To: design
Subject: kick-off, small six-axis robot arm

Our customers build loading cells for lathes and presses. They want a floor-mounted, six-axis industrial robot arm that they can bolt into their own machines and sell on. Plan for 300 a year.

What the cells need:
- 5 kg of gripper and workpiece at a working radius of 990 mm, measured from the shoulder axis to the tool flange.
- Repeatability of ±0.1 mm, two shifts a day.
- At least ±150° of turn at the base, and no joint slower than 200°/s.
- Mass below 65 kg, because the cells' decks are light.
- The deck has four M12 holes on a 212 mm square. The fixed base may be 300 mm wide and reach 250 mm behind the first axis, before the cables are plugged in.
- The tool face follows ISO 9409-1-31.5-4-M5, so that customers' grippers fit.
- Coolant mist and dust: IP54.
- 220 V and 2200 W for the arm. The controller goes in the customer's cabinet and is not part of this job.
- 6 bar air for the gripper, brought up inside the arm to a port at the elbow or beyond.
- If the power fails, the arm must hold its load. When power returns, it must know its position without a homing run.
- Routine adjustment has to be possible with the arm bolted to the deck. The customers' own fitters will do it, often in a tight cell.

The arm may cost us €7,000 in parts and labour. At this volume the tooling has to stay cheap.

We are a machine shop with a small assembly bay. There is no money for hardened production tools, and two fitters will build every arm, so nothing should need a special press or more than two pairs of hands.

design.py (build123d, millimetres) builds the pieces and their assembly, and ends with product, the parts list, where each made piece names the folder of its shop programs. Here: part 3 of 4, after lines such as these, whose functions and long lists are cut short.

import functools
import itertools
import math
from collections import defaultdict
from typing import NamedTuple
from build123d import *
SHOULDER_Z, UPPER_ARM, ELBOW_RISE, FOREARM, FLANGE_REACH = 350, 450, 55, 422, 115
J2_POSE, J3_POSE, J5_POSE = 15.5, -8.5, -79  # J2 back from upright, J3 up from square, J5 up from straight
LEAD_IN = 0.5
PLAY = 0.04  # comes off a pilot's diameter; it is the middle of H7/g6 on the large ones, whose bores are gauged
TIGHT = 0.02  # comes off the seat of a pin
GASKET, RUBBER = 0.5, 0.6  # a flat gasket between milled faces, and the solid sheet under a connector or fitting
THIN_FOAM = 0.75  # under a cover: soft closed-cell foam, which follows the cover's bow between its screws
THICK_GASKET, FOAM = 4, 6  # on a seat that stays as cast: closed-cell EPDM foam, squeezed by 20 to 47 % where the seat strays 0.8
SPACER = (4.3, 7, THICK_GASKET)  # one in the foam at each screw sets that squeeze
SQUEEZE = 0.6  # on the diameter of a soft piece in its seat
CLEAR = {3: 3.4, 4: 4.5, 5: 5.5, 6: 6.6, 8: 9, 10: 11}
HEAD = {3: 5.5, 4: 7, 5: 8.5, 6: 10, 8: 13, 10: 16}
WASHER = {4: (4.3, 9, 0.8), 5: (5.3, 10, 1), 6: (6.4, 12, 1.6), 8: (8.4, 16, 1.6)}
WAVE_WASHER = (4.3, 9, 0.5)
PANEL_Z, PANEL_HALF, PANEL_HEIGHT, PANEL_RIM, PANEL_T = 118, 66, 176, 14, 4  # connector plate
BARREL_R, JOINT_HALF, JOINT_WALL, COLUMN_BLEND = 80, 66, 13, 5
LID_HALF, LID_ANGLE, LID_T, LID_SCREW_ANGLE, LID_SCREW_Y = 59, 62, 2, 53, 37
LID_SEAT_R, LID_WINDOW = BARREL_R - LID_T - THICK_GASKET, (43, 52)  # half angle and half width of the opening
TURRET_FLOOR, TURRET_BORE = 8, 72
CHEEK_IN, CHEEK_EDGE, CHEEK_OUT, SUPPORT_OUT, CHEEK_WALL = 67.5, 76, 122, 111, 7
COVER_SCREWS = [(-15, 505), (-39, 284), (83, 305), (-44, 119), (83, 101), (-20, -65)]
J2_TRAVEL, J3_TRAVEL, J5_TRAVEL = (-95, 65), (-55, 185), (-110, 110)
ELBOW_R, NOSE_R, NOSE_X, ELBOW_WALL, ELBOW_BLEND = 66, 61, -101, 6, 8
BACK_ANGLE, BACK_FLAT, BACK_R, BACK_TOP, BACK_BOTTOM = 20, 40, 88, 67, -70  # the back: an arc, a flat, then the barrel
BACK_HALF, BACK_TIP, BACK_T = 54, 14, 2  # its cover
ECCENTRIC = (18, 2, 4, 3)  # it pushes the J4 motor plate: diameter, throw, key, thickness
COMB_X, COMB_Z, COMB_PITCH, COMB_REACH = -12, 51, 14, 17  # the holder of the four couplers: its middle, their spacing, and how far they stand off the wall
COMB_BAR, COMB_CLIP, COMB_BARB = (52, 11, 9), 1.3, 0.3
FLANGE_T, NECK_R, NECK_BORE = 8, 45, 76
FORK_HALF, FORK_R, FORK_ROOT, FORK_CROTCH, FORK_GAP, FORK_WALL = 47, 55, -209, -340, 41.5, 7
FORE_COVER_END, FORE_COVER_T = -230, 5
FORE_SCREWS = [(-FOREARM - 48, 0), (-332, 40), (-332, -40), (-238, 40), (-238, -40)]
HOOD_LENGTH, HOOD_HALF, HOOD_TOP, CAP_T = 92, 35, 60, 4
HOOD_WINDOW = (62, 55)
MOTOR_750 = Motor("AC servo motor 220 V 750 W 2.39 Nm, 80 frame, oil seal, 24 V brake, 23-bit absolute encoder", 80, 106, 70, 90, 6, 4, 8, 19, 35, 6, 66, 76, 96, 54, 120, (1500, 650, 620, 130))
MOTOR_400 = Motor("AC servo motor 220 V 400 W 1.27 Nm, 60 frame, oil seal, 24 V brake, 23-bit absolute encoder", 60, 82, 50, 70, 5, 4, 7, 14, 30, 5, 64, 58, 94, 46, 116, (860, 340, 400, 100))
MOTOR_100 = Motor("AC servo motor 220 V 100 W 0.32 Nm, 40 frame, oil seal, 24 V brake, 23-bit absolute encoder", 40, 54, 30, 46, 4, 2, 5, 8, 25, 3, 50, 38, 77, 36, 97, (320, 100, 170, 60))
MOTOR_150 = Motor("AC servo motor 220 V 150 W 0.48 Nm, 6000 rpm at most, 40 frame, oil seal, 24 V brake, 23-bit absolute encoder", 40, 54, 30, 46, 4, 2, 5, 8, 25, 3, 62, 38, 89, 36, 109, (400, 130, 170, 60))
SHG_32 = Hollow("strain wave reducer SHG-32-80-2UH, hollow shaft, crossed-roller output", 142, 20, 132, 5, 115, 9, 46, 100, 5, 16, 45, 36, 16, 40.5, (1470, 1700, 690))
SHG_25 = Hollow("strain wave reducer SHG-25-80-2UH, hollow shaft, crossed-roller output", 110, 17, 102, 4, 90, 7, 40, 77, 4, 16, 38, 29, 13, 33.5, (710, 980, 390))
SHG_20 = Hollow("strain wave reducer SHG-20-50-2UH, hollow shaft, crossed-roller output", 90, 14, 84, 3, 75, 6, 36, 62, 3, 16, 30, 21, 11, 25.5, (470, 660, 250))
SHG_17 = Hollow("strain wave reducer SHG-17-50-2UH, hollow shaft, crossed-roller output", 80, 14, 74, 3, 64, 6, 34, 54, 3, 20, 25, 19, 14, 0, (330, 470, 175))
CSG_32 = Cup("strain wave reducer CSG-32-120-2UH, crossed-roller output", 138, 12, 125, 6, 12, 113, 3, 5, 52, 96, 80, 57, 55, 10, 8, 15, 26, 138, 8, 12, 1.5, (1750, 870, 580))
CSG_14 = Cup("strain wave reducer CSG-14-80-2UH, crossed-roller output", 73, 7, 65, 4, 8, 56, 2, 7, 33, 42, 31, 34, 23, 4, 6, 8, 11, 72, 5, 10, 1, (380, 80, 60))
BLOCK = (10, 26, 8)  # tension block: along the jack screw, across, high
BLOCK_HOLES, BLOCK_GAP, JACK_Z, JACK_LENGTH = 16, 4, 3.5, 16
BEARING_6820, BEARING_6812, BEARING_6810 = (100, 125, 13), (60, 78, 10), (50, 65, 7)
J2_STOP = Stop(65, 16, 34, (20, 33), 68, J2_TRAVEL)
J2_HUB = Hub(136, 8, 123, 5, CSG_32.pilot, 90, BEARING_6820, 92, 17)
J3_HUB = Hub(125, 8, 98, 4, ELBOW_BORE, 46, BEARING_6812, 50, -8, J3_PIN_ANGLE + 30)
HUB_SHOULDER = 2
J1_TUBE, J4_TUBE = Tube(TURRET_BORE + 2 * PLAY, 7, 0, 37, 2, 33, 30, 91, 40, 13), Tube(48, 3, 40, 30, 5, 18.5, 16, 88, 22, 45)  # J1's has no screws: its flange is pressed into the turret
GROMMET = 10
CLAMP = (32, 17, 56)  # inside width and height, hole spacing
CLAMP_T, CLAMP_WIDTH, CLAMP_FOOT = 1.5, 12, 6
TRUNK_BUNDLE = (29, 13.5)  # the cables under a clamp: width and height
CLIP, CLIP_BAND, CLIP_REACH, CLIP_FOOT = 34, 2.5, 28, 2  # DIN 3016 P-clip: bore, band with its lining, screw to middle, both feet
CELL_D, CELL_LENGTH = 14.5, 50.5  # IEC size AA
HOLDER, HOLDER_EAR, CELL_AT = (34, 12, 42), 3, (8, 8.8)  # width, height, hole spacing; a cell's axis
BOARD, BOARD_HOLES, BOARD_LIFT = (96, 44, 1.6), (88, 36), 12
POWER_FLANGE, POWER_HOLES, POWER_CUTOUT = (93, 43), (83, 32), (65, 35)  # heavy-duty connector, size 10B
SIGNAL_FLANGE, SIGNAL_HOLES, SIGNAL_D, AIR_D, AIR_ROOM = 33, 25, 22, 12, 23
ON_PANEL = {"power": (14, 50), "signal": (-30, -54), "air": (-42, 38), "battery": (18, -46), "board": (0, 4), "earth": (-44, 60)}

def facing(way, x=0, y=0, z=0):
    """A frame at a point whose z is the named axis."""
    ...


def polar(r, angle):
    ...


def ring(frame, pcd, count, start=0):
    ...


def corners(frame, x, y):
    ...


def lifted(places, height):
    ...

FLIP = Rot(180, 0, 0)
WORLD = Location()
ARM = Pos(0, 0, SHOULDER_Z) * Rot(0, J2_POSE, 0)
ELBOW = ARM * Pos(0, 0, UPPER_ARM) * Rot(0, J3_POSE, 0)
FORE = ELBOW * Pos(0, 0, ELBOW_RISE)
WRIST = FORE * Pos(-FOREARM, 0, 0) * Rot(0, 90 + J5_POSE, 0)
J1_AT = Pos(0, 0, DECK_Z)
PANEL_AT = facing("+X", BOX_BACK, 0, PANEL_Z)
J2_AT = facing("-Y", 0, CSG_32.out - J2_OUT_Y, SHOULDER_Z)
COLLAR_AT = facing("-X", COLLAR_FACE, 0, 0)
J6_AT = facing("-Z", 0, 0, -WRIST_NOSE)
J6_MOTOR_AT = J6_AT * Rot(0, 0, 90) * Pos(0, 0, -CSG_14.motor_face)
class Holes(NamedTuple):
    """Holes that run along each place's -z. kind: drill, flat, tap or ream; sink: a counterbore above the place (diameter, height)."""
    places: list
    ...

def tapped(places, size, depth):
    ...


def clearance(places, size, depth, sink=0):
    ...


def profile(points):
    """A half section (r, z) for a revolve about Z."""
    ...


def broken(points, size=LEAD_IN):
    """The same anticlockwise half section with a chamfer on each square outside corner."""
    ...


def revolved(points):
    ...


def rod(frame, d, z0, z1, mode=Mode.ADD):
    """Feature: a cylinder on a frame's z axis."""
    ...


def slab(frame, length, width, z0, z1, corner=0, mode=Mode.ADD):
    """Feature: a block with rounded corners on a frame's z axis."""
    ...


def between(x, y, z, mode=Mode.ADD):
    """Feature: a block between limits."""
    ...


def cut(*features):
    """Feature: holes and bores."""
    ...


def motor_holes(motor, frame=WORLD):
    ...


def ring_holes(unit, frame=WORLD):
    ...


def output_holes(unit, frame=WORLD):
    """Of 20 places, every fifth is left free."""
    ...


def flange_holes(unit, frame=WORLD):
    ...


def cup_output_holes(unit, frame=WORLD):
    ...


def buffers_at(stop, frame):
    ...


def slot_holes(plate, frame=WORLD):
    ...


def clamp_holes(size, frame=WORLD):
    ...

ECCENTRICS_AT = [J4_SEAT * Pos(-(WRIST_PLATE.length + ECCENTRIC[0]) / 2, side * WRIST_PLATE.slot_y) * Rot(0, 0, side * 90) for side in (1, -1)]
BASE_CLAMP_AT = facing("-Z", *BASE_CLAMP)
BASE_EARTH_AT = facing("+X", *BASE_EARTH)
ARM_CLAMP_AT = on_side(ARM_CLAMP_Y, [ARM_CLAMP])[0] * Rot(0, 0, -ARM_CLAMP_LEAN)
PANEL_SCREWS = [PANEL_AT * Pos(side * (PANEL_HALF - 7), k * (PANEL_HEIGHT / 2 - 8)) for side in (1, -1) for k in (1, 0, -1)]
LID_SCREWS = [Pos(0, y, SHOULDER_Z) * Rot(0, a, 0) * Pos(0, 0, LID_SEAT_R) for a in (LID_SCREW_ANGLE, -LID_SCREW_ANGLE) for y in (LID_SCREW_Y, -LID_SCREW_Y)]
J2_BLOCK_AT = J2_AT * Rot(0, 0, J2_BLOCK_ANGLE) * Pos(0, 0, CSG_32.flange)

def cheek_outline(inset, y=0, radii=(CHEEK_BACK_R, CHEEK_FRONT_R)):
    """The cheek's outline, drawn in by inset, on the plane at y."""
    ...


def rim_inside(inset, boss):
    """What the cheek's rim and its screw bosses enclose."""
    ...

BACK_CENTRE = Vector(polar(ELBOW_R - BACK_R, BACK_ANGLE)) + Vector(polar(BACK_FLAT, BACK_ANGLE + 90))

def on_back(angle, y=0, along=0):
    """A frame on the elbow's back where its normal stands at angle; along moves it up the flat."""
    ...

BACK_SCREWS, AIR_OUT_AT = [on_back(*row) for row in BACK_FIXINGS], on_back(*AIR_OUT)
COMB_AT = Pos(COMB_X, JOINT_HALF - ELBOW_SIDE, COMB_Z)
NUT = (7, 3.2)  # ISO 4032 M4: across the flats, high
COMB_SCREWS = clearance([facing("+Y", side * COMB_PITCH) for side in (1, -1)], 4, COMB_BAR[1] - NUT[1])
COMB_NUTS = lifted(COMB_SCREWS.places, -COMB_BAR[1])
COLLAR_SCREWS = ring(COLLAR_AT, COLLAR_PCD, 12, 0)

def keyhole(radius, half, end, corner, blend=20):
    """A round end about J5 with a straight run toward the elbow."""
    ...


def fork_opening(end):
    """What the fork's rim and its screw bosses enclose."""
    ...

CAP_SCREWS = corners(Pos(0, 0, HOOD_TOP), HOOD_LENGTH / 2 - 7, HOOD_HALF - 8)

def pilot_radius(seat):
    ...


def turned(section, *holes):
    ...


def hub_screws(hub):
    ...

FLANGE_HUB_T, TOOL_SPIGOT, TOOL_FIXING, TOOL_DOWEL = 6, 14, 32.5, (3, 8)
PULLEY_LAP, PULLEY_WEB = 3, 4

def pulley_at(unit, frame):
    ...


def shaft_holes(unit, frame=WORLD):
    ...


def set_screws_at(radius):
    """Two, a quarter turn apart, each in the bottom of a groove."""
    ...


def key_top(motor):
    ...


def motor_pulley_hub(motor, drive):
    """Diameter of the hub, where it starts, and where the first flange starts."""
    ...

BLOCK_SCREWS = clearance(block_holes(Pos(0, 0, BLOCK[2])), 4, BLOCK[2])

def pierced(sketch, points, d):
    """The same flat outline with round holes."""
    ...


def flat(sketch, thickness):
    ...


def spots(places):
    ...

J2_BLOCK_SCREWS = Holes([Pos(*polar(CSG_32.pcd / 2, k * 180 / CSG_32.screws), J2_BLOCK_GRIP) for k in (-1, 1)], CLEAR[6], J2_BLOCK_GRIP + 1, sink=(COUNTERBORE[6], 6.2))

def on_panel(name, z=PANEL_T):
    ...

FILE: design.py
PANEL_HOLES = {
    "power": tapped(corners(on_panel("power"), POWER_HOLES[0] / 2, POWER_HOLES[1] / 2), 4, PANEL_T + 2),
    "signal": tapped(corners(on_panel("signal"), SIGNAL_HOLES / 2, SIGNAL_HOLES / 2), 3, PANEL_T + 2),
    "battery": tapped(clamp_holes(HOLDER, on_panel("battery")), 3, PANEL_T + 2),
    "earth": tapped([on_panel("earth")], 4, PANEL_T + 2),
    "board": Holes(corners(on_panel("board"), BOARD_HOLES[0] / 2, BOARD_HOLES[1] / 2), 4.2, PANEL_T + 1, "ream"),
}


def panel_outline():
    with BuildSketch() as plate:
        RectangleRounded(2 * PANEL_HALF, PANEL_HEIGHT, 6)
    return pierced(plate.sketch, spots([PANEL_AT.inverse() * place for place in PANEL_SCREWS]), CLEAR[4])


def panel_blank():
    with BuildSketch() as blank:
        add(panel_outline())
        with Locations(ON_PANEL["power"]):
            RectangleRounded(*POWER_CUTOUT, 2, mode=Mode.SUBTRACT)
        for name, d in (("signal", SIGNAL_D), ("air", AIR_D)):
            with Locations(ON_PANEL[name]):
                Circle(d / 2 + 0.2, mode=Mode.SUBTRACT)
    return blank.sketch


def panel_gasket_blank():
    with BuildSketch() as blank:
        add(panel_outline())
        RectangleRounded(2 * (PANEL_HALF - PANEL_RIM), PANEL_HEIGHT - 2 * PANEL_RIM, 6, mode=Mode.SUBTRACT)
    return blank.sketch


def make_connector_plate():
    with BuildPart() as plate:
        extrude(panel_blank(), PANEL_T)
        cut(*PANEL_HOLES.values())
    return plate.part


def make_connector_gasket():
    return flat(panel_gasket_blank(), THIN_FOAM)


def arm_gasket_blank():
    with BuildSketch() as blank:
        add(Plane.XZ.to_local_coords(cheek_outline(0.3)))
        add(rim_inside(CHEEK_WALL, 6), mode=Mode.SUBTRACT)
    return pierced(blank.sketch, COVER_SCREWS, CLEAR[4])


def make_arm_gasket():
    return flat(arm_gasket_blank(), THIN_FOAM)


def forearm_gasket_blank():
    with BuildSketch() as blank:
        add(keyhole(FORK_R - 0.3, FORK_HALF - 0.3, FORE_COVER_END - 0.3, 8))
        add(fork_opening(FORE_COVER_END - 6), mode=Mode.SUBTRACT)
    return pierced(blank.sketch, FORE_SCREWS, CLEAR[4])


def make_forearm_gasket():
    return flat(forearm_gasket_blank(), THIN_FOAM)


COUNTERSINK = 2.24 * 3  # ISO 10642 M3


def cap_blank():
    with BuildSketch() as blank:
        RectangleRounded(HOOD_LENGTH, 2 * HOOD_HALF - 1.5, 7)
    return blank.sketch


def cap_gasket_blank():
    with BuildSketch() as blank:
        add(cap_blank())
        RectangleRounded(*HOOD_WINDOW, 6, mode=Mode.SUBTRACT)
    return pierced(blank.sketch, spots(CAP_SCREWS), CLEAR[3])


def make_wrist_cap():
    with BuildPart() as cap:
        extrude(cap_blank(), CAP_T)
        with Locations([(x, y, CAP_T) for x, y in spots(CAP_SCREWS)]):
            CounterSinkHole(CLEAR[3] / 2, COUNTERSINK / 2, CAP_T, 90)
    return cap.part


def make_cap_gasket():
    return flat(cap_gasket_blank(), THIN_FOAM)


def lid_band(angle, half, radius, thickness):
    """A sheet rolled about the J2 axis."""
    with BuildPart() as band:
        with BuildSketch(Plane.YZ):
            with Locations((0, radius + thickness / 2)):
                Rectangle(2 * half, thickness)
        revolve(axis=Axis.Y, revolution_arc=angle)
        mirror(about=Plane.YZ)
    return band.part


LID_HOLES = clearance(lifted([Pos(0, 0, -SHOULDER_Z) * place for place in LID_SCREWS], THICK_GASKET + LID_T), 4, THICK_GASKET + LID_T)


def round_spacers(screws):
    return Holes(screws.places, SPACER[1], 2 * FOAM)


def make_turret_lid():
    with BuildPart() as lid:
        add(lid_band(LID_ANGLE, LID_HALF, LID_SEAT_R + THICK_GASKET, LID_T))
        cut(LID_HOLES)
    return lid.part


def make_lid_gasket():
    """It is drawn at its free thickness, into its seat."""
    with BuildPart() as gasket:
        add(lid_band(LID_ANGLE, LID_HALF, LID_SEAT_R + THICK_GASKET - FOAM, FOAM))
        add(lid_band(*LID_WINDOW, LID_SEAT_R - FOAM, 2 * FOAM), mode=Mode.SUBTRACT)
        cut(round_spacers(LID_HOLES))
    return gasket.part


BACK_NOSE = math.radians(BACK_TOP - BACK_ANGLE) * (BACK_R + THICK_GASKET + BACK_T / 2)
BACK_NOSE_R = (BACK_NOSE**2 + (BACK_HALF - BACK_TIP) ** 2) / (2 * (BACK_HALF - BACK_TIP))
BACK_HOLES = clearance(lifted(BACK_SCREWS, THICK_GASKET + BACK_T), 4, THICK_GASKET + BACK_T)


def make_back_sheet(lift, thickness, port, screws):
    """Rolled at both ends, it follows the elbow's back and narrows to its top."""
    def across(place, half, t):
        with BuildSketch(Plane(place * Pos(0, 0, lift + thickness / 2) * Rot(0, 90, 0))) as section:
            Rectangle(t, 2 * half)
        return section.sketch

    with BuildPart() as nose:
        revolve(across(on_back(BACK_ANGLE, 0, BACK_FLAT), BACK_HALF + 1, thickness), Axis((BACK_CENTRE.X, 0, BACK_CENTRE.Y), (0, -1, 0)), BACK_TOP - BACK_ANGLE)
        shares = [k / 8 for k in range(9)]
        loft([across(on_back(BACK_ANGLE + (BACK_TOP - BACK_ANGLE) * f + 1e-6), BACK_HALF - BACK_NOSE_R + math.sqrt(BACK_NOSE_R**2 - (f * BACK_NOSE) ** 2), 2 * FOAM) for f in shares], mode=Mode.INTERSECT)
    with BuildPart() as sheet:
        start = across(on_back(BACK_ANGLE), BACK_HALF, thickness)
        revolve(start, Axis.Y, BACK_ANGLE - BACK_BOTTOM)
        extrude(start, BACK_FLAT + 0.01, dir=-Plane(on_back(BACK_ANGLE)).x_dir)
        add(nose.part)
        cut(screws, Holes(lifted([AIR_OUT_AT], lift + thickness), port, thickness + 1))
    return sheet.part


def make_elbow_cover():
    return make_back_sheet(THICK_GASKET, BACK_T, AIR_D + 0.4, BACK_HOLES)


def make_elbow_gasket():
    return make_back_sheet(THICK_GASKET - FOAM, FOAM, AIR_ROOM, round_spacers(BACK_HOLES))


def make_cable_clamp():
    """A bent strip that bridges the harness; it lies along x."""
    width, height, holes = CLAMP
    mid = CLAMP_T / 2
    with BuildPart() as hat:
        with BuildSketch(Plane.XZ):
            with BuildLine():
                end, side = holes / 2 + CLAMP_FOOT, width / 2 + mid
                FilletPolyline((-end, mid), (-side, mid), (-side, height + mid), (side, height + mid), (side, mid), (end, mid), radius=CLAMP_T + mid)
            trace(line_width=CLAMP_T)
        extrude(amount=CLAMP_WIDTH / 2, both=True)
        cut(clearance(clamp_holes(CLAMP, Pos(0, 0, CLAMP_T)), 4, CLAMP_T))
    return hat.part


def make_trunk_wrap():
    """Foam tape, wound round the cables until it overfills the clamp; it is drawn unsqueezed."""
    with BuildPart() as wrap:
        with BuildSketch(Plane.XZ):
            with Locations((0, CLAMP[1] / 2)):
                RectangleRounded(CLAMP[0] + SQUEEZE, CLAMP[1] + SQUEEZE, CLAMP_T + SQUEEZE / 2)
                RectangleRounded(*TRUNK_BUNDLE, 3, mode=Mode.SUBTRACT)
        extrude(amount=CLAMP_WIDTH / 2, both=True)
    return wrap.part


CLIP_LOOP = facing("+Y", CLIP_REACH, 0, CLIP / 2 + CLIP_BAND)


def make_base_wrap():
    with BuildPart() as wrap:
        rod(CLIP_LOOP, CLIP + SQUEEZE, -CLAMP_WIDTH / 2, CLAMP_WIDTH / 2)
        rod(CLIP_LOOP, CLIP - 5, -CLAMP_WIDTH / 2, CLAMP_WIDTH / 2, Mode.SUBTRACT)
    return wrap.part


# Each line's diameter. The orange cables are screened, with U, V, W and earth at 0.75 mm2 for J1 and J2, 0.5 for J3, 0.25 for J4 to J6, and a brake pair; the green have three screened pairs.
LINES = {**{(f"J{k + 1}", "power"): d for k, d in enumerate((8, 8, 7, 6, 6, 6))}, **{(f"J{k + 1}", "encoder"): 5 for k in range(6)}, "air": 4}
# Each line's lane in the trunk, and in the J4 sleeve: across, then up.
LANES = {("J5", "encoder"): (-9, 7), ("J5", "power"): (-3, 7), ("J6", "encoder"): (3, 7), ("J6", "power"): (9, 7),
         ("J4", "encoder"): (-12, 0), "air": (-7, 0), ("J3", "encoder"): (-2, 0), ("J3", "power"): (4.5, 0), ("J4", "power"): (11.5, 0),
         ("J2", "encoder"): (-3.5, -6.5), ("J2", "power"): (4, -8)}
SLEEVE_LANES = {("J5", "power"): (-3, -3.3), ("J5", "encoder"): (3, -3), ("J6", "power"): (-3, 3.3), ("J6", "encoder"): (3, 3)}
# From the arm's clamp on, the trunk closes up into a round bundle about the air tube; its middle lies between the two rows.
ROUND_MIDDLE, ROUND_R = 3.5, 7
ROUND_LANES = {"air": (0, 0), **{line: polar(ROUND_R, 60 * k) for k, line in enumerate([("J6", "power"), ("J6", "encoder"), ("J5", "power"), ("J5", "encoder"), ("J4", "encoder"), ("J4", "power")])}}
J3_APPROACH = 45  # the loop comes to the J3 axis so far off the arm's length
J3_LAY = J3_APPROACH - sum(J3_TRAVEL) / 2  # the grommet is turned so in the elbow, and the bundle has no twist in the middle of the range
J2_GUIDE_SLOT, J2_GUIDE_T = (22, 43), 6  # from the J2 axis; the trunk passes under the motor's encoder
SLIT = 0.8  # the seat squeezes it shut


def grommet_blank(seat, lanes, slits=()):
    """Too large for its seat and too tight for its cables, it grips each of them. Each cable is laid in from the rim by a slit, or by its neighbour's hole; the air tube has no plug, and is pushed through."""
    with BuildSketch() as blank:
        Circle((seat + SQUEEZE) / 2)
        for line, lane in lanes.items():
            with Locations(lane):
                Circle((LINES[line] - SQUEEZE) / 2, mode=Mode.SUBTRACT)
            if line != "air":
                end = Vector(lanes[slits[line]]) if line in slits else Vector(lane).normalized() * seat
                SlotCenterPoint((Vector(lane) + end) / 2, end, SLIT, mode=Mode.SUBTRACT)
    return blank.sketch


def turret_grommet_blank():
    return grommet_blank(J1_TUBE.seat, LANES, {("J3", part): ("J2", part) for part in ("power", "encoder")})


def elbow_grommet_blank():
    return grommet_blank(J3_HUB.seat, {line: Vector(across, -up).rotate(Axis.Z, J3_LAY) for line, (across, up) in ROUND_LANES.items()})


def forearm_grommet_blank():
    return grommet_blank(J4_TUBE.seat, SLEEVE_LANES)


def j2_guide_blank():
    """Its slot holds the trunk off the motor and the hub without gripping it, and is slit to the rim."""
    near, far = J2_GUIDE_SLOT
    with BuildSketch() as blank:
        Circle((J2_HUB.seat + SQUEEZE) / 2)
        with Locations((0, (near + far) / 2)):
            RectangleRounded(TRUNK_BUNDLE[0] + 2, far - near, 6, mode=Mode.SUBTRACT)
            Rectangle(J2_HUB.seat, SLIT, align=(Align.MIN, Align.CENTER), mode=Mode.SUBTRACT)
    return blank.sketch


def make_turret_grommet():
    return flat(turret_grommet_blank(), GROMMET)


def make_elbow_grommet():
    return flat(elbow_grommet_blank(), GROMMET)


def make_forearm_grommet():
    return flat(forearm_grommet_blank(), GROMMET)


def make_j2_guide():
    return flat(j2_guide_blank(), J2_GUIDE_T)


# The harness parts in the elbow at four round push-pull couplers, whose plugs pass the J4 sleeve beside the other leads. z = 0 is the middle of a socket's waist.
COUPLER_D, COUPLER_WAIST = {"power": 9.5, "encoder": 8.5}, 7.5
COUPLER_TAIL, COUPLER_MOUTH, COUPLER_TOP, COUPLER_NOSE = -16, 7, 25, 8
COMB_SEATS = [Pos((k - 1.5) * COMB_PITCH, -COMB_REACH) for k in range(4)]
COUPLERS_AT = {line: COMB_AT * seat for line, seat in zip(itertools.product(("J5", "J6"), ("encoder", "power")), COMB_SEATS)}


def make_coupler_holder():
    """A bar with a spring clip for the waist of each socket, and a slot for each nut."""
    length, depth, height = COMB_BAR
    bore = COUPLER_WAIST + PLAY
    with BuildPart() as holder:
        with BuildSketch():
            with Locations((0, -depth / 2)):
                RectangleRounded(length, depth, 1)
            with Locations(COMB_SEATS):
                Circle(bore / 2 + COMB_CLIP)
                Rectangle(3, COMB_REACH - 1, align=(Align.CENTER, Align.MIN))
                Circle(bore / 2, mode=Mode.SUBTRACT)
                Rectangle(COUPLER_WAIST - 2 * COMB_BARB, bore, align=(Align.CENTER, Align.MAX), mode=Mode.SUBTRACT)
        extrude(amount=height / 2, both=True)
        for place in COMB_NUTS:
            slab(place, NUT[0] + 0.3, height, 0, NUT[1], mode=Mode.SUBTRACT)
        cut(COMB_SCREWS)
    return holder.part


BOARD_SCREWS = corners(WORLD, BOARD_HOLES[0] / 2, BOARD_HOLES[1] / 2)
# Middles of the board's sockets: the signal cable, six encoders, two cells.
BOARD_SIGNAL, BOARD_CELLS = (-16, 15), [(28, 16), (14, 16)]
BOARD_ENCODERS = [(-30, -4), (-30, -15), (0, -15), (0, -4), (30, -4), (30, -15)]


def make_encoder_board():
    with BuildPart() as board:
        slab(WORLD, *BOARD[:2], 0, BOARD[2])
        cut(Holes(lifted(BOARD_SCREWS, BOARD[2]), 3.2, BOARD[2] + 1))
    return board.part


# ================================================================ bought units
RUNNING = 0.1  # on the diameter, between a unit's own parts
PLUG_NOSE, PLUG_GRIP, PLUG_WIDTH, SOCKET_MOUTH = 9, 10, 8.5, 8
POWER_NOSE, ENCODER_NOSE = (6, 14), 5.6  # one is flat and one round, so that neither enters the other's socket
COUPLING_D, COUPLING_PITCH, COUPLING_LENGTH = 8, 1, 5  # the encoder plug's screw lock, M8 x 1 to IEC 61076-2-104


def socket_at(motor, part):
    """The mouth of a motor's power or encoder socket; it looks along y."""
    d, start, end = (motor.brake_d, motor.stator, motor.brake) if part == "power" else (motor.encoder_d, motor.brake, motor.length)
    return Pos(d / 2 + 3.5, SOCKET_MOUTH, -(start + end) / 2)


def plug_nose(frame, part, mode=Mode.ADD):
    """Feature: a plug's nose, keyed by a cut corner or a flat, or its socket. The power socket grips; the encoder's has room, and a thread."""
    socket, mouth = mode == Mode.SUBTRACT, frame * Rot(90, 0, 0)
    with BuildSketch(Plane(mouth), mode=Mode.PRIVATE) as nose:
        if part == "power":
            x, z = (POWER_NOSE[0] - PLAY * socket) / 2, POWER_NOSE[1] / 2
            Polygon((-x, -z), (x, -z), (x, z - 2), (x - 2, z), (-x, z), align=None)
        else:
            d = ENCODER_NOSE + RUNNING * socket
            Circle(d / 2)
            with Locations((0, d - 0.8)):
                Rectangle(d, d, mode=Mode.SUBTRACT)
    extrude(nose.sketch, PLUG_NOSE + socket * (part == "encoder"), mode=mode)
    if part == "encoder":
        rod(mouth, COUPLING_D, 0, COUPLING_LENGTH + 2 * COUPLING_PITCH * socket, mode)


def coupling(frame, male):
    ends = [(frame * Pos(0, -depth, 0)).position for depth in (0, COUPLING_LENGTH + 2 * COUPLING_PITCH * (not male))]
    return [{"male": male, "d": COUPLING_D, "pitch": COUPLING_PITCH, "from": xyz(ends[0]), "to": xyz(ends[1])}]


def make_plug(part):
    with BuildPart() as plug:
        if part == "power":
            slab(facing("+Y"), PLUG_WIDTH, POWER_NOSE[1] + 2, 0, PLUG_GRIP, 1)
        else:
            rod(facing("+Y"), PLUG_WIDTH, 0, PLUG_GRIP)
        plug_nose(WORLD, part)
    return plug.part


def coupler_nose(part, mode=Mode.ADD):
    """Feature: a coupler plug's nose, keyed by a flat, or the socket that grips it."""
    d = COUPLER_D[part] - 3.5 - PLAY * (mode == Mode.SUBTRACT)
    with BuildSketch(Plane.XY.offset(COUPLER_MOUTH), mode=Mode.PRIVATE) as nose:
        Circle(d / 2)
        with Locations((0, d - 0.6)):
            Rectangle(d, d, mode=Mode.SUBTRACT)
    extrude(nose.sketch, -COUPLER_NOSE, mode=mode)


def make_coupler_socket(part):
    outside, waist, shoulder = COUPLER_D[part] / 2, COUPLER_WAIST / 2, COMB_BAR[2] / 2 + 0.2
    with BuildPart() as socket:
        revolve(profile([(0, COUPLER_TAIL), (outside - 1, COUPLER_TAIL), (outside, COUPLER_TAIL + 4), (outside, -shoulder), (waist, -shoulder), (waist, shoulder), (outside, shoulder),
                         (outside, COUPLER_MOUTH), (0, COUPLER_MOUTH)]), Axis.Z)
        coupler_nose(part, Mode.SUBTRACT)
    return socket.part


def make_coupler_plug(part):
    with BuildPart() as plug:
        rod(WORLD, COUPLER_D[part], COUPLER_MOUTH, COUPLER_TOP)
        chamfer(plug.edges().sort_by(Axis.Z)[-1], 1)
        coupler_nose(part)
    return plug.part


TIE, TIE_Z, TIED_AT = (3.6, 1.1), -74.5, [(-23, -3), (-22.5, 3)]  # a tie holds J6's two cables to its motor, on the side away from the sockets; in the motor's frame


def tied_outline(grow):
    with BuildSketch() as outline:
        with Locations(((TIED_AT[0][0] + TIED_AT[1][0]) / 2, 0)):
            RectangleRounded(8 + 2 * grow, 14 + 2 * grow, 3 + grow)
    return outline.sketch


def make_wrist_wrap():
    with BuildPart() as wrap:
        with BuildSketch(Plane.XY.offset(TIE_Z)):
            add(tied_outline(0.3))
            for part, at in zip(("power", "encoder"), TIED_AT):
                with Locations(at):
                    Circle(LINES["J6", part] / 2, mode=Mode.SUBTRACT)
        extrude(amount=2.5, both=True)
    return wrap.part


def make_cable_tie():
    width, t = TIE
    with BuildPart() as tie:
        for grow, mode in ((t, Mode.ADD), (0, Mode.SUBTRACT)):
            with BuildSketch(Plane.XY.offset(TIE_Z)):
                with BuildLine():
                    back = CenterArc((0, 0), MOTOR_100.brake_d / 2 + grow, -127, 254)
                    corners_ = [CenterArc((TIED_AT[0][0] - 0.75, y), 3 + grow, start, 53) for y, start in ((4, 127), (-4, 180))]
                    for before, after in zip([back, *corners_], [*corners_, back]):
                        Line(before @ 1, after @ 0)
                make_face()
            extrude(amount=width / 2, both=True, mode=mode)
        between((-2.5, 2.5), (MOTOR_100.brake_d / 2 + 0.3, MOTOR_100.brake_d / 2 + 4.5), (TIE_Z - 2.8, TIE_Z + 2.8))
    return tie.part


def make_cable_clip():
    """Its screw draws its two feet together, and the loop shut."""
    with BuildPart() as clip:
        rod(CLIP_LOOP, CLIP + 2 * CLIP_BAND, -7.5, 7.5)
        between((-7, CLIP_REACH), (-7.5, 7.5), (0, CLIP_FOOT))
        rod(CLIP_LOOP, CLIP, -7.5, 7.5, Mode.SUBTRACT)
        cut(clearance([Pos(0, 0, CLIP_FOOT)], 6, CLIP_FOOT))
    return clip.part


def make_buffer(stop):
    d, length = stop.buffer
    return revolved(broken([(0, 0), ((d + SQUEEZE / 2) / 2, 0), ((d + SQUEEZE / 2) / 2, length), (0, length)]))


def make_stator(motor):
    with BuildPart() as stator:
        slab(WORLD, motor.frame, motor.frame, -motor.stator, 0)
        rod(WORLD, motor.corners, -motor.stator, 0, Mode.INTERSECT)
        rod(WORLD, motor.pilot - PLAY, 0, 3 if motor.shaft > 8 else 2.5)
        for place in ring(WORLD, motor.pcd + 2, 4, 45):
            rod(place, HEAD[motor.screw] + 3, -motor.stator, -motor.flange, Mode.SUBTRACT)
        cut(clearance(motor_holes(motor), motor.screw, motor.flange))
        rod(WORLD, motor.frame * 0.55 + 1, 6 - motor.stator, -motor.flange - 3, Mode.SUBTRACT)
        rod(WORLD, motor.shaft + RUNNING, -motor.stator, 3, Mode.SUBTRACT)
    return stator.part


def make_rotor(motor):
    with BuildPart() as rotor:
        rod(WORLD, motor.shaft, 5 - motor.length, motor.shaft_length)
        chamfer(rotor.edges().sort_by(Axis.Z)[-1], LEAD_IN)
        rod(WORLD, motor.frame * 0.55, 6.1 - motor.stator, -motor.flange - 3.1)
        rod(WORLD, motor.brake_d * 0.75, 4 - motor.brake, 7 - motor.brake)  # brake disc
        rod(WORLD, motor.encoder_d * 0.7, 7 - motor.length, 8 - motor.length)  # code disc
        between((0, key_top(motor)), (0.01 - motor.key / 2, motor.key / 2 - 0.01), (8, motor.shaft_length - 2))
        rod(WORLD, end_screw(motor), motor.shaft_length - 12, motor.shaft_length, Mode.SUBTRACT)
    return rotor.part


def end_screw(motor):
    return 5 if motor.shaft > 8 else 3


def make_motor_end(motor, part):
    """The brake with the power socket, or the encoder with its own."""
    d, start, end = (motor.brake_d, motor.stator, motor.brake) if part == "power" else (motor.encoder_d, motor.brake, motor.length)
    with BuildPart() as can:
        rod(WORLD, d, -end, -start)
        with Locations(socket_at(motor, part) * Pos(-0.8 * (part == "power"), -7, 0)):
            Box(10, 14, POWER_NOSE[1] + 2 if part == "power" else 10)
        plug_nose(socket_at(motor, part), part, Mode.SUBTRACT)
        rod(WORLD, motor.shaft + RUNNING, 4 - motor.length, -start, Mode.SUBTRACT)
        rod(WORLD, d * 0.75 + 1, 3.5 - end if part == "power" else 6 - end, 7.5 - end if part == "power" else 9 - end, Mode.SUBTRACT)
    return can.part


def spline_radius(unit):
    return (unit.out_pcd - unit.out_screw) / 2 - 2.5


def make_hollow_housing(unit):
    """Outer ring of the crossed-roller bearing, input cover and flexspline."""
    shaft, race, cup, gap = unit.shaft / 2, unit.pilot / 2, spline_radius(unit), RUNNING / 2
    mid = unit.ring / 2 + 1
    return turned([(shaft + gap, -unit.cover), (race - PLAY / 2, -unit.cover), (race - PLAY / 2, 0), (unit.d / 2 - PLAY / 2, 0), (unit.d / 2 - PLAY / 2, unit.ring), (race + gap, unit.ring),
                   (race + gap, mid + 2.5), (race + gap + 2.5, mid), (race + gap, mid - 2.5), (race + gap, 1), (cup, 1), (cup, unit.out - 9), (cup - 0.8, unit.out - 9), (cup - 0.8, 0), (shaft + gap, 0)],
                  clearance(ring_holes(unit, Pos(0, 0, unit.ring)), unit.ring_screw, unit.ring))


def hollow_threads(unit):
    return tapped(output_holes(unit), unit.out_screw, 2 * unit.out_screw + 3)


def plain(holes):
    """A bought part's threads, at their major diameter."""
    return Holes(holes.places, holes.d, holes.depth, "flat")


def make_hollow_output(unit):
    """Inner ring of the crossed-roller bearing, circular spline and output cover."""
    race, cup, bore, mid = (unit.pilot - PLAY) / 2, spline_radius(unit) + 0.2, unit.bore / 2 + 2.5, unit.ring / 2 + 1
    return turned([(cup, 1.2), (race, 1.2), (race, mid - 2.5), (race + 2.5, mid), (race, mid + 2.5), (race, unit.out - LEAD_IN), (race - LEAD_IN, unit.out), (bore, unit.out), (bore, unit.out - 8), (cup, unit.out - 8)],
                  plain(hollow_threads(unit)))


def shaft_threads(unit):
    return tapped(shaft_holes(unit, pulley_at(unit, WORLD)), 3, 8)


def make_hollow_wave(unit):
    bore, shaft, cam = unit.bore / 2, unit.shaft / 2, spline_radius(unit) - 0.85
    return turned([(bore, -unit.shaft_end), (shaft - 0.01, -unit.shaft_end), (shaft - 0.01, unit.out - 19), (cam, unit.out - 19), (cam, unit.out - 10), (shaft, unit.out - 10), (shaft, unit.out - 8.2), (bore, unit.out - 8.2)],
                  *[plain(shaft_threads(unit))] * bool(unit.shaft_pcd))


def cup_sizes(unit):
    """Radius of the flexspline, and the height of its bottom."""
    return unit.race * 0.42, unit.out - unit.out_thread - 1


def flange_threads(unit):
    """One between each two of its bolt holes."""
    return tapped(ring(Pos(0, 0, unit.flange), unit.pcd, unit.screws), unit.screw, unit.flange)


def make_cup_housing(unit):
    """Circular spline and outer ring of the crossed-roller bearing."""
    (cup, bottom), pilot, race = cup_sizes(unit), (unit.pilot - PLAY) / 2, unit.race / 2 + RUNNING / 2
    mid = (bottom + unit.body) / 2
    return turned([(cup + 0.2, -unit.spigot), (pilot, -unit.spigot), (pilot, 0), (unit.d / 2, 0), (unit.d / 2, unit.flange - LEAD_IN), (unit.d / 2 - LEAD_IN, unit.flange), (pilot, unit.flange), (pilot, unit.body - LEAD_IN),
                   (pilot - LEAD_IN, unit.body), (race, unit.body), (race, mid + 2), (race + 2, mid), (race, mid - 2), (race, bottom - 0.2), (cup + 0.2, bottom - 0.2)],
                  clearance(flange_holes(unit, Pos(0, 0, unit.flange)), unit.screw, unit.flange - 0.9), plain(flange_threads(unit)))


def cup_threads(unit):
    return tapped(cup_output_holes(unit), unit.out_screw, unit.out_thread)


def make_cup_output(unit):
    """Flexspline and inner ring of the crossed-roller bearing."""
    (cup, bottom), race, boss, bore = cup_sizes(unit), (unit.race - PLAY) / 2, pilot_radius(unit.out_d), unit.out_bore / 2
    mid = (bottom + unit.body) / 2
    return turned([(cup - 0.6, -1), (cup, -1), (cup, bottom), (race, bottom), (race, mid - 2), (race + 2, mid), (race, mid + 2), (race, unit.body), (boss, unit.body),
                   (boss, unit.out - LEAD_IN), (boss - LEAD_IN, unit.out), (bore, unit.out), (bore, bottom), (cup - 0.6, bottom)],
                  plain(cup_threads(unit)))


WAVE_END = 2.5


def make_cup_wave(unit, motor):
    """In the motor's frame: keyed on its shaft, and drawn on to the shaft's end by a screw."""
    (cup, _), hub, tip, low = cup_sizes(unit), key_top(motor) + 3, motor.shaft_length, unit.motor_face
    start = low - unit.hub
    with BuildPart() as wave:
        revolve(profile([(motor.shaft / 2 + 0.01, start), (hub, start), (hub, low), (cup - 0.65, low), (cup - 0.65, tip - 2), (hub, tip - 2), (hub, tip + WAVE_END),
                         (CLEAR[end_screw(motor)] / 2, tip + WAVE_END), (CLEAR[end_screw(motor)] / 2, tip), (motor.shaft / 2 + 0.01, tip)]), Axis.Z)
        between((0, key_top(motor) + 0.2), (-motor.key / 2, motor.key / 2), (start, tip), Mode.SUBTRACT)
    return wave.part


def make_bearing_ring(size, outer):
    """Deep-groove ball bearing, sealed; the outer ring is drawn with its balls and seals."""
    bore, outside, width = size[0] / 2, size[1] / 2, size[2]
    race, land = bore + (outside - bore) * 0.3, outside - (outside - bore) * 0.3
    groove = [(race, width / 2 - 1.5), (race - 0.8, width / 2), (race, width / 2 + 1.5)]
    if outer:
        return revolved([(race + 0.05, 0.4), (land, 0.4), (land, 0), (outside - 0.3, 0), (outside, 0.3), (outside, width - 0.3), (outside - 0.3, width), (land, width), (land, width - 0.4), (race + 0.05, width - 0.4),
                         *[(r + 0.05, z) for r, z in groove[::-1]]])
    return revolved([(bore, 0.5), (bore + 0.5, 0), (race, 0), *groove, (race, width), (bore + 0.5, width), (bore, width - 0.5)])


def make_v_ring(seal):
    """Its back is z = 0. It is stretched by a tenth to go on, and is drawn as it sits: 0.15 into its spigot, and its lip 0.2 into the ring that it runs on."""
    shaft, body, lip = seal.shaft / 2 - 0.15, seal.body, seal.fitted + 0.2
    return revolved([(shaft, 0), (shaft + 3.8, 0), (shaft + 4.2, body - 2.4), (shaft + 1.6, body - 1.6), (shaft + seal.height, lip - 0.9), (shaft + seal.height - 0.3, lip), (shaft + 0.6, body), (shaft, body - 1)])


def make_o_ring(bore, cord):
    with BuildPart() as seal:
        Torus((bore + cord) / 2, cord / 2)
    return seal.part


POWER_INSIDE, SIGNAL_INSIDE, AIR_INSIDE, AIR_NUT = 17, 16, 16, 6
MODULE, MODULE_FACE = 14, 12
MODULES_AT = [Pos(18 * column, 8 * row) for column, row in ((-1, -1), (-1, 1), (0, 1), (0, -1), (1, 1), (1, -1))]  # J1 to J6


def module_body(frame, mode=Mode.ADD):
    """Feature: a contact module's body, keyed by a cut corner, or its bay."""
    half = (MODULE - PLAY * (mode == Mode.SUBTRACT)) / 2
    with BuildSketch(Plane(frame * Pos(0, 0, -POWER_INSIDE)), mode=Mode.PRIVATE) as outline:
        Polygon((-half, -half), (half, -half), (half, half - 2), (half - 2, half), (-half, half), align=None)
    extrude(outline.sketch, POWER_INSIDE + MODULE_FACE, mode=mode)


def make_power_connector():
    """Bulkhead housing, size 10B, with the pegs of its locking levers and a frame for six modules."""
    with BuildPart() as housing:
        slab(WORLD, *POWER_FLANGE, 0, 5, 4)
        slab(WORLD, 73, 39, 5, 26, 4)
        for x in (25, -25):
            rod(facing("+Y", x, 0, 16), 6, -24, 24)
        slab(WORLD, 66, 34, MODULE_FACE, 26, 2, Mode.SUBTRACT)
        slab(WORLD, POWER_CUTOUT[0] - 2, POWER_CUTOUT[1] - 2, -POWER_INSIDE, 0, 2)
        for place in MODULES_AT:
            module_body(place, Mode.SUBTRACT)
        cut(clearance(corners(Pos(0, 0, 5), POWER_HOLES[0] / 2, POWER_HOLES[1] / 2), 4, 5))
    return housing.part


def make_power_module():
    """The plug at the base's end of a power cable: it unlatches from the connector's frame, and passes the J1 tube."""
    with BuildPart() as module:
        module_body(WORLD)
        with Locations((0, 0, MODULE_FACE + 5)), GridLocations(4, 4, 3, 3):
            Box(1.6, 1.6, 10)
    return module.part


def make_signal_connector():
    with BuildPart() as socket:
        slab(WORLD, SIGNAL_FLANGE, SIGNAL_FLANGE, 0, 3, 3)
        rod(WORLD, 25, 3, 15)
        rod(WORLD, 21, 6, 15, Mode.SUBTRACT)
        between((9, 11), (-1, 1), (6, 14))
        rod(WORLD, SIGNAL_D, -SIGNAL_INSIDE, 0)
        cut(clearance(corners(Pos(0, 0, 3), SIGNAL_HOLES / 2, SIGNAL_HOLES / 2), 3, 3))
    return socket.part


def make_flange_gasket(name, flange, opening):
    """Sold with its connector."""
    holes = PANEL_HOLES[name]
    return flat(pierced(flange - opening, spots([on_panel(name).inverse() * place for place in holes.places]), CLEAR[holes.d]), RUBBER)


def make_power_gasket():
    return make_flange_gasket("power", RectangleRounded(*POWER_FLANGE, 4), RectangleRounded(*POWER_CUTOUT, 2))


def make_signal_gasket():
    return make_flange_gasket("signal", RectangleRounded(SIGNAL_FLANGE, SIGNAL_FLANGE, 3), Circle(SIGNAL_D / 2 + 0.2))


def make_air_fitting():
    with BuildPart() as fitting:
        with BuildSketch():
            RegularPolygon(7, 6, major_radius=False)
        extrude(amount=4)
        rod(WORLD, 9.5, 4, 8)
        rod(WORLD, AIR_D, -AIR_INSIDE + 3, 0)
        rod(WORLD, 9.5, -AIR_INSIDE, -AIR_INSIDE + 3)
        rod(WORLD, 4.1, -AIR_INSIDE, 8, Mode.SUBTRACT)
    return fitting.part


def make_air_seal():
    return flat(pierced(Circle(AIR_D / 2 + 2), [(0, 0)], AIR_D + 0.1), RUBBER)


def make_air_nut():
    with BuildPart() as nut:
        with BuildSketch():
            RegularPolygon(9, 6, major_radius=False)
            Circle(AIR_D / 2, mode=Mode.SUBTRACT)
        extrude(amount=AIR_NUT)
    return nut.part


def make_cell():
    return revolved(broken([(0, -CELL_LENGTH / 2), (CELL_D / 2, -CELL_LENGTH / 2), (CELL_D / 2, CELL_LENGTH / 2), (0, CELL_LENGTH / 2)]))


def cells_in(frame):
    return [frame * facing("-Y", side * CELL_AT[0], 0, CELL_AT[1]) for side in (1, -1)]


def make_cell_holder():
    """Its lips spring over the cells."""
    width, height, holes = HOLDER
    with BuildPart() as holder:
        slab(WORLD, width, CELL_LENGTH + 4, 0, height, 1)
        slab(WORLD, holes + 7, 8, 0, HOLDER_EAR, 3)
        for place in cells_in(WORLD):
            rod(place, CELL_D + 0.04, -CELL_LENGTH / 2, CELL_LENGTH / 2, Mode.SUBTRACT)
        cut(clearance(clamp_holes(HOLDER, Pos(0, 0, HOLDER_EAR)), 3, HOLDER_EAR))
    return holder.part


LUG_T = 0.8


def make_earth_lug():
    with BuildPart() as lug:
        rod(WORLD, 8, 0, LUG_T)
        between((-2, 2), (0, 8), (0, LUG_T))
        rod(facing("+Y", 0, 0, 2.2), 4.2, 6, 11)
        rod(WORLD, 4.3, 0, LUG_T, Mode.SUBTRACT)
    return lug.part


# ---------------------------------------------------------------- fasteners
KEY = {"ISO4762": {3: 2.5, 4: 3, 5: 4, 6: 5, 8: 6, 10: 8}, "ISO7380": {3: 2, 4: 2.5}, "ISO10642": {3: 2}, "ISO4026": {3: 1.5, 4: 2, 12: 6}, "ISO4017": {6: 10}}


@functools.cache
def make_screw(name):
    standard, size = name.split(" M")
    d, length = map(int, size.split("x"))
    r, tip = d / 2, min(0.12 * d, 0.6)
    cap = HEAD.get(d, 0) / 2
    top, head = {"ISO4762": (d, [(cap, 0), (cap, 0.9 * d), (0.9 * cap, d)]),
                 "ISO7380": (0.55 * d, [(0.95 * d, 0), (0.95 * d, 0.08 * d), (0.86 * d, 0.22 * d), (0.65 * d, 0.42 * d), (0.4 * d, 0.55 * d)]),
                 "ISO10642": (0, [(1.12 * d, 0)]), "ISO4026": (0, []), "ISO4017": (0, [])}[standard]
    with BuildPart() as screw:
        revolve(profile([(0, -length), (r - tip, -length), (r, tip - length), (r, -0.62 * d * (standard == "ISO10642")), *head, (0, top)]), Axis.Z)
        with BuildSketch(Plane.XY.offset(top)):
            RegularPolygon(KEY[standard][d] / 2, 6, major_radius=False)
        if standard == "ISO4017":
            extrude(amount=2 * d / 3)
        else:
            extrude(amount=-(0.55 if standard == "ISO4762" else 0.42) * d, mode=Mode.SUBTRACT)
    return screw.part


def make_nut():
    with BuildPart() as nut:
        with BuildSketch():
            RegularPolygon(NUT[0] / 2, 6, major_radius=False, rotation=30)
            Circle(2, mode=Mode.SUBTRACT)
        extrude(amount=NUT[1])
    return nut.part


def make_washer(size):
    bore, outside, t = size
    return revolved([(bore / 2, 0), (outside / 2, 0), (outside / 2, t), (bore / 2, t)])


def make_pin(d, length):
    return revolved(broken([(0, 0), (d / 2, 0), (d / 2, length), (0, length)], d / 10))


STANDOFF_THREAD = tapped([Pos(0, 0, BOARD_LIFT)], 3, 5)

def make_standoff():
    """Blind, so that no hole passes the plate; its closed end, z = 0, is flush with the outside."""
    return turned([(0, 0), (2.1 + TIGHT, 0), (2.1 + TIGHT, BOARD_LIFT), (0, BOARD_LIFT)], STANDOFF_THREAD)


# ================================================================ order of assembly
# Each copy gets its place, its body and its number as it is put.
# Every screw but the earth screws goes in with medium thread-locker, which also keeps the jack screws set and seals the holes that are tapped through.
PLACES, BODIES, JOINS, JOINTS, COUPLES, DRIVEN_BY, PLUGS = defaultdict(list), defaultdict(list), [], [], [], {}, {}
MOTORS = {MOTOR_750: "750 W", MOTOR_400: "400 W", MOTOR_150: "150 W", MOTOR_100: "100 W"}
REDUCERS = {SHG_32: "SHG-32", SHG_25: "SHG-25", SHG_20: "SHG-20", SHG_17: "SHG-17", CSG_32: "CSG-32", CSG_14: "CSG-14"}
BEARINGS = {BEARING_6820: "6820", BEARING_6812: "6812", BEARING_6810: "6810"}
STANDARDS = {"Screw": "ISO4762", "Painted screw": "ISO4762", "Button screw": "ISO7380", "Painted button screw": "ISO7380", "Countersunk screw": "ISO10642", "Set screw": "ISO4026", "Hex bolt": "ISO4017"}

# Name, carrier, link that it moves, a frame on its axis, range from the straight pose, the pose as drawn.
# The ranges are the controller's. Just past them J2, J3 and J5 meet polyurethane buffers, and J1 a soft steel pin that is weaker than its lug; either is replaced after a crash.
AXES = {
    "J1": ("base", "turret", WORLD, (-170, 170), 0),
    "J2": ("turret", "arm", ARM * facing("+Y"), J2_TRAVEL, J2_POSE),
    "J3": ("arm", "elbow", ELBOW * facing("+Y"), J3_TRAVEL, J3_POSE),
    "J4": ("elbow", "forearm", FORE * facing("-X"), (-180, 180), 0),
    "J5": ("forearm", "wrist", WRIST * facing("+Y"), J5_TRAVEL, J5_POSE),
    "J6": ("wrist", "flange", WRIST * facing("-Z"), (-360, 360), 0),
}
POSED = {"J2": -J2_POSE, "J3": J3_POSE, "J5": 90 + J5_POSE}


def xyz(vector):
    return [round(v, 4) + 0 for v in vector]


def way(frame):
    return xyz(Plane(frame).z_dir)


def copies(name, body, *places):
    names = [f"{name}-{len(PLACES[name]) + k + 1}" for k in range(len(places))]
    PLACES[name] += places
    BODIES[body] += names
    return names


def put(names, frame, travel):
    """A step: the copies come down the frame's z; up it if the travel is negative."""
    return {"put": names, "from": way(frame if travel > 0 else frame * FLIP), "travel": abs(travel)}


def fit(name, body, frame, travel, come=None):
    return put(copies(name, body, frame), come or frame, travel)


def pressed(step, into):
    JOINS.extend([name, into, "press"] for name in step["put"])
    return step


def bench(name, steps, frame, travel):
    return [{"group": name, "steps": steps}, put([f"@{name}"], frame, travel)]


def screws(size, body, frame, places, kind="Screw", washer=False):
    d, length = map(int, size[1:].split("x"))
    places, steps = [frame * place for place in places], []
    if washer:
        steps.append(put(copies(f"Washer M{d}", body, *places), places[0], 4))
        places = lifted(places, WASHER[d][2])
    for _, parallel in itertools.groupby(places, way):
        parallel = list(parallel)
        steps.append(put(copies(f"{kind} {size}", body, *parallel), parallel[0], length + 2))
    return steps


def spindle(joint, body, frame):
    """A fast shaft, parallel to its joint."""
    JOINTS.append({"name": body, "type": "hinge", "on": AXES[joint][0], "moves": body, "at": xyz(frame.position), "axis": way(AXES[joint][2])})


def servo(joint, motor, frame):
    carrier, size = AXES[joint][0], MOTORS[motor]
    DRIVEN_BY[joint] = copies(f"Stator {size}", carrier, frame) + copies(f"Rotor {size}", f"{joint} rotor", frame)
    ends = {"power": copies(f"Brake {size}", carrier, frame), "encoder": copies(f"Encoder {size}", carrier, frame)}
    for part, (name,) in ends.items():
        PLUGS[joint, part] = frame * socket_at(motor, part), name
    spindle(joint, f"{joint} rotor", frame)
    return {"put": DRIVEN_BY[joint] + ends["power"] + ends["encoder"]}


def motor_screws(size, joint, motor, frame):
    return screws(size, AXES[joint][0], frame, [place * FLIP for place in motor_holes(motor, Pos(0, 0, -motor.flange))])


def plugs(joint, frame, *ways_out):
    """Each plug leaves its socket, and then the link by the way given."""
    steps = []
    for part, out in zip(("power", "encoder"), itertools.cycle(ways_out)):
        socket, can = PLUGS[joint, part]
        path = [xyz(Plane(socket).y_dir * (PLUG_NOSE + 2)), xyz((frame * Pos(*out)).position - frame.position)]
        step = {"put": copies("Motor plug" if part == "power" else "Encoder plug", AXES[joint][0], socket), "path": path}
        steps.append(pressed(step, can) if part == "power" else step)
    return steps


def output_at(joint, frame):
    """A reducer's frame, turned with its joint."""
    return frame * Rot(0, 0, POSED.get(joint, 0))


def reducer(joint, unit, frame, fast, wave_at, ratio, travel):
    (carrier, link, *_), size = AXES[joint], REDUCERS[unit]
    housing, output, wave = (copies(f"{size} {part}", body, place)[0] for part, body, place in (("housing", carrier, frame), ("output", link, output_at(joint, frame)), ("wave generator", fast, wave_at)))
    COUPLES.append({"follows": fast, "drive": joint, "ratio": ratio, "between": [wave, output], "unit": True})
    return put([housing, output, wave], frame, travel)


def hollow_reducer(joint, unit, frame, ratio, travel):
    """The flexspline stands still and the circular spline turns, so the ratio is one more than the unit's."""
    spindle(joint, f"{joint} input", frame)
    return reducer(joint, unit, frame, f"{joint} input", frame, ratio + 1, travel)


def ring_screws(size, joint, unit, frame):
    return screws(size, AXES[joint][0], frame, ring_holes(unit, Pos(0, 0, unit.ring)))


def output_screws(size, joint, unit, frame, grip):
    return screws(size, AXES[joint][1], output_at(joint, frame), lifted(output_holes(unit), grip))


def reducer_pulley(joint, unit, frame, travel):
    place = pulley_at(unit, frame)
    if unit.shaft_pcd:
        fixing = screws("M3x10", f"{joint} input", place, shaft_holes(unit, Pos(0, 0, PULLEY_WEB)))
    else:
        fixing = screws("M3x4", f"{joint} input", place, set_screws_at(unit.shaft / 2 + 4), "Set screw")
    return [fit(f"{joint} pulley", f"{joint} input", place, travel), *fixing]


def belt_drive(joint, motor, plate, drive, frame, turn, screw, travel):
    """Motor, plate and pulley are joined on the bench, and the belt is hung between the pulley's flanges; as they go in, it slides over the reducer's plain pulley."""
    carrier, size, body = AXES[joint][0], MOTORS[motor], frame * Rot(0, 0, turn)
    length = 6 if motor.shaft > 8 else 4
    grub = facing("+X", key_top(motor) + length, 0, motor_pulley_hub(motor, drive)[1] + 4)
    belt = copies(f"{joint} belt", carrier, frame)
    steps = [servo(joint, motor, body), fit(f"Motor plate {size}", carrier, frame, motor.shaft_length + 2), *motor_screws(screw, joint, motor, body),
             pulley := fit(f"Motor pulley {size}", f"{joint} rotor", body, motor.shaft_length), *screws(f"M4x{length}", f"{joint} rotor", body, [grub], "Set screw"),
             {"put": belt, "in_place": "wound"}]
    COUPLES.append({"follows": f"{joint} rotor", "drive": f"{joint} input", "between": [*pulley["put"], f"{joint} pulley-1"], "belt": belt[0]})
    return bench(f"{joint} drive", steps, frame, travel)


def plate_clamps(size, body, plate, seat, kind="Screw"):
    return screws(size, body, seat, slot_holes(plate, Pos(0, 0, plate.t)), kind, washer=True)


def by_elbow_window(name, place, *legs):
    """A step: the copy's way out is the legs given, and then the window in the elbow's back."""
    return {"put": copies(name, "elbow", ELBOW * place), "path": [xyz((ELBOW * Pos(*leg)).position - ELBOW.position) for leg in (*legs, (2 * ELBOW_R, 0, 0))]}


def eccentrics():
    steps = [by_elbow_window("J4 eccentric", place, (8, 0, 0), (0, -side * 10, 10)) for side, place in zip((1, -1), sorted(ECCENTRICS_AT, key=lambda place: -place.position.Y))]
    return [*steps, *screws("M4x10", "elbow", ELBOW, lifted(ECCENTRICS_AT, ECCENTRIC[3]))]


def tensioner(body, frame, travel):
    jack = facing("-X", BLOCK[0] / 2 + BLOCK_GAP - JACK_LENGTH, 0, JACK_Z)
    steps = [fit("Tension block", body, frame, 10), *screws(f"M4x{JACK_LENGTH}", body, frame, [jack], "Set screw")]
    return [*bench(f"{body} tensioner", steps, frame, travel), *screws("M4x16", body, frame, BLOCK_SCREWS.places)]


def direct_drive(joint, motor, unit, frame, ratio, sizes, travel):
    """Motor, adapter and reducer are joined and packed with grease on the bench, and go in motor first."""
    carrier, turned_at = AXES[joint][0], frame * Rot(0, 0, 90)
    motor_at = turned_at * Pos(0, 0, -unit.motor_face)
    steps = [servo(joint, motor, motor_at), fit(f"{joint} motor O-ring", carrier, motor_at * Pos(0, 0, 0.375 * unit.cord), motor.shaft_length + 2),
             fit(f"{joint} adapter", carrier, turned_at, motor.shaft_length + 2), *motor_screws(sizes[0], joint, motor, motor_at),
             *([fit("J2 well O-ring", carrier, frame * Pos(0, 0, -0.7 * unit.cord), 25)] if unit is CSG_32 else []),
             fit(f"{joint} O-ring", carrier, frame * Pos(0, 0, -0.375 * unit.cord), 25), reducer(joint, unit, frame, f"{joint} rotor", motor_at, -ratio, 35),
             *screws(sizes[1], f"{joint} rotor", motor_at, [Pos(0, 0, motor.shaft_length + WAVE_END)])]
    return bench(f"{joint} drive", steps, frame, travel)


def j2_screws():
    """The reducer's twelve, then the stop block: its key takes the blow, and two screws of its own keep it down."""
    return [*screws("M6x35", "turret", J2_AT, flange_holes(CSG_32, Pos(0, 0, CSG_32.flange))), fit("J2 stop block", "turret", J2_BLOCK_AT, 55), *screws("M6x45", "turret", J2_BLOCK_AT, J2_BLOCK_SCREWS.places)]


def buffered(joint, stop, name, body, link, frame):
    """A link with its two buffers."""
    places = lifted(buffers_at(stop, link * frame), -stop.depth)
    if stop is J2_STOP:
        places = [link * frame * Pos(0, 0, stop.buffer[1] / 2 - stop.depth) * side * Rot(0, 0, stop.end) for side in (WORLD, FLIP)]
    return [fit(name, body, link, 10), pressed(put(copies(f"{joint} buffer", body, *places), places[0], 45), f"{name}-1")]


def bearing(hub, frame, inner, outer, journal, travel):
    """The inner ring is pressed on its journal; the outer slides into its seat by hand."""
    names = [copies(f"Bearing {BEARINGS[hub.bearing]} {side} ring", body, frame)[0] for side, body in (("inner", inner), ("outer", outer))]
    JOINS.append([names[0], journal, "press"])
    return put(names, frame, travel)


def support(name, body, hub, frame, screw):
    """A hub with its bearing."""
    return [fit(name, body, frame, 15), *screws(screw, body, frame, hub_screws(hub).places),
            bearing(hub, frame * Pos(0, 0, hub.flange + HUB_SHOULDER), body, "arm", f"{name}-1", hub.bearing[2] + 2)]


def tube_grommet(name, body, tube, frame, into):
    """The leads go through the tube one at a time, plug first; then the slit grommet is sprung round them and pressed home."""
    return pressed(fit(name, body, frame * Pos(0, 0, tube.head - GROMMET), 12), into)


def glued(step, into):
    JOINS.extend([name, into, "glue"] for name in step["put"])
    return step


def wrapped(wrap, body, frame, holder, kind):
    (foam,) = copies(wrap, body, frame)
    JOINS.append([foam, *holder["put"], kind])
    return [{"put": [foam], "in_place": "wound"}, holder]


def anchors():
    """Besides the three grommets: a clip in the base, a clamp in the upper arm and a tie in the wrist. The clamp is tightened with J2 and J3 in the middle of their ranges."""
    clamp, motor = ARM * ARM_CLAMP_AT, WRIST * J6_MOTOR_AT
    clip = fit("Cable clip", "base", BASE_CLAMP_AT, CLAMP_WIDTH + 4, BASE_CLAMP_AT * CLIP_LOOP)
    return [*wrapped("Base wrap", "base", BASE_CLAMP_AT, clip, "clamp"), *screws("M6x12", "base", BASE_CLAMP_AT, [Pos(0, 0, CLIP_FOOT)]),
            *wrapped("Trunk wrap", "arm", clamp, fit("Cable clamp", "arm", clamp, 20), "clamp"), *screws("M4x8", "arm", clamp, clamp_holes(CLAMP, Pos(0, 0, CLAMP_T))),
            *wrapped("Wrist wrap", "wrist", motor, {"put": copies("Cable tie", "wrist", motor), "in_place": "tied"}, "tie")]


def hub_grommet(name, body, hub, frame, into):
    """It is sprung open round the cables, and then pushed along them into its hub."""
    return pressed(fit(name, body, frame * Pos(0, 0, hub.floor), 35), into)


def couplers():
    """The trunk's sockets snap into their holder, and the forearm's leads plug into them."""
    steps = []
    for (_, part), place in COUPLERS_AT.items():
        socket = fit(f"{part.capitalize()} coupler socket", "elbow", ELBOW * place, 12, ELBOW * facing("-Y"))
        plug = by_elbow_window(f"{part.capitalize()} coupler plug", place, (0, 0, COUPLER_NOSE + 1), (0, -25, 0), (0, 0, -COUPLER_NOSE))
        JOINS.append([*socket["put"], "Coupler holder-1", "snap"])
        steps += [socket, pressed(plug, *socket["put"])]
    return steps


def earth_screw(frame, size):
    """It holds nothing but its lug, on bare metal, and a wave washer keeps it tight. A dab of sealant closes the plate's hole behind it."""
    spring = frame * Pos(0, 0, LUG_T)
    return [fit("Earth lug", "base", frame, 20), fit("Wave washer", "base", spring, 4), *screws(size, "base", spring, [Pos(0, 0, WAVE_WASHER[2])], washer=True)]


def air_outlet(body, frame, wall):
    return [fit("Air seal", body, frame, 5), fit("Air fitting", body, frame * Pos(0, 0, GASKET), AIR_INSIDE + 2), fit("Air nut", body, frame * Pos(0, 0, -wall - AIR_NUT), -AIR_INSIDE)]


PANEL = PANEL_AT * Pos(0, 0, GASKET)
BOARD_AT = PANEL * on_panel("board", PANEL_T - BOARD_LIFT) * FLIP
HOLDER_AT = PANEL * on_panel("battery", 0) * FLIP
LUG_AT, BASE_LUG_AT = PANEL * on_panel("earth", 0) * Rot(0, 180, 0) * Rot(0, 0, 90), BASE_EARTH_AT * Rot(0, 0, 90)
J6_OUT_AT = WRIST * J6_AT * Pos(0, 0, CSG_14.out)
TOOL_AT = J6_OUT_AT * Pos(0, 0, FLANGE_HUB_T)
PANEL_DRAW = 100  # every lead has slack for the plate to come out so far, to change the cells


def flange_connector(name, inside, screw, flange, sprung=False):
    frame, seats = PANEL * on_panel(name), [PANEL * place for place in lifted(PANEL_HOLES[name].places, GASKET + flange)]
    washers = [put(copies("Wave washer", "base", *seats), frame, 4)] if sprung else []
    return [fit(f"{name.capitalize()} gasket", "base", frame, 10), fit(f"{name.capitalize()} connector", "base", frame * Pos(0, 0, GASKET), inside + 2),
            *washers, *screws(screw, "base", WORLD, lifted(seats, WAVE_WASHER[2] * sprung))]


def connector_panel():
    steps = [fit("Connector plate", "base", PANEL, 10),
             pressed(put(copies("Standoff", "base", *[PANEL * place * FLIP for place in PANEL_HOLES["board"].places]), PANEL, BOARD_LIFT + 2), "Connector plate-1"),  # they are clinched: the plate flows into a groove under their heads
             *flange_connector("power", POWER_INSIDE, "M4x10", 5, sprung=True), *flange_connector("signal", SIGNAL_INSIDE, "M3x8", 3),
             pressed(put(copies("Power module", "base", *[PANEL * on_panel("power", PANEL_T + GASKET) * place for place in MODULES_AT]), PANEL, -42), "Power connector-1"),
             *air_outlet("base", PANEL * on_panel("air") * Rot(0, 0, 30), PANEL_T),
             *earth_screw(LUG_AT, "M4x6"),
             fit("Encoder board", "base", BOARD_AT, 15), *screws("M3x6", "base", BOARD_AT, lifted(BOARD_SCREWS, BOARD[2])),
             fit("Cell holder", "base", HOLDER_AT, 20), *screws("M3x6", "base", HOLDER_AT, clamp_holes(HOLDER, Pos(0, 0, HOLDER_EAR))),
             cells := put(copies("Cell", "base", *cells_in(HOLDER_AT)), HOLDER_AT, 20),
             fit("Connector gasket", "base", PANEL_AT, -25)]
    JOINS.extend([cell, "Cell holder-1", "snap"] for cell in cells["put"])
    return [*bench("connector panel", steps, PANEL, PANEL_DRAW), *screws("M4x12", "base", WORLD, lifted(PANEL_SCREWS, GASKET + PANEL_T), "Button screw")]


def turret_screws():
    """They come down through the window under the lid, in front of the cable tube or behind it; those at the sides go first."""
    return [{"put": copies("Screw M5x16", "turret", place), "path": [[0, 0, 17], xyz(Vector(math.copysign(45, x) - x, -y)), [0, 0, 2 * BARREL_R + 20]]}
            for place in sorted(lifted(output_holes(SHG_32, J1_AT), TURRET_FLOOR), key=lambda place: -abs(place.position.Y)) for x, y, _ in [place.position]]


def collar_screws():
    """They come in sideways, between the flange and the fork."""
    middle = (FORE * COLLAR_AT * Pos(0, 0, FLANGE_T)).position
    return [{"put": copies("Painted screw M5x20", "forearm", place), "path": [xyz(Plane(place).z_dir * 22), xyz(place.position - middle)]} for place in lifted([FORE * hole for hole in COLLAR_SCREWS], FLANGE_T)]


def spacers(body, places):
    return [fit("Gasket spacer", body, place, FOAM) for place in places]
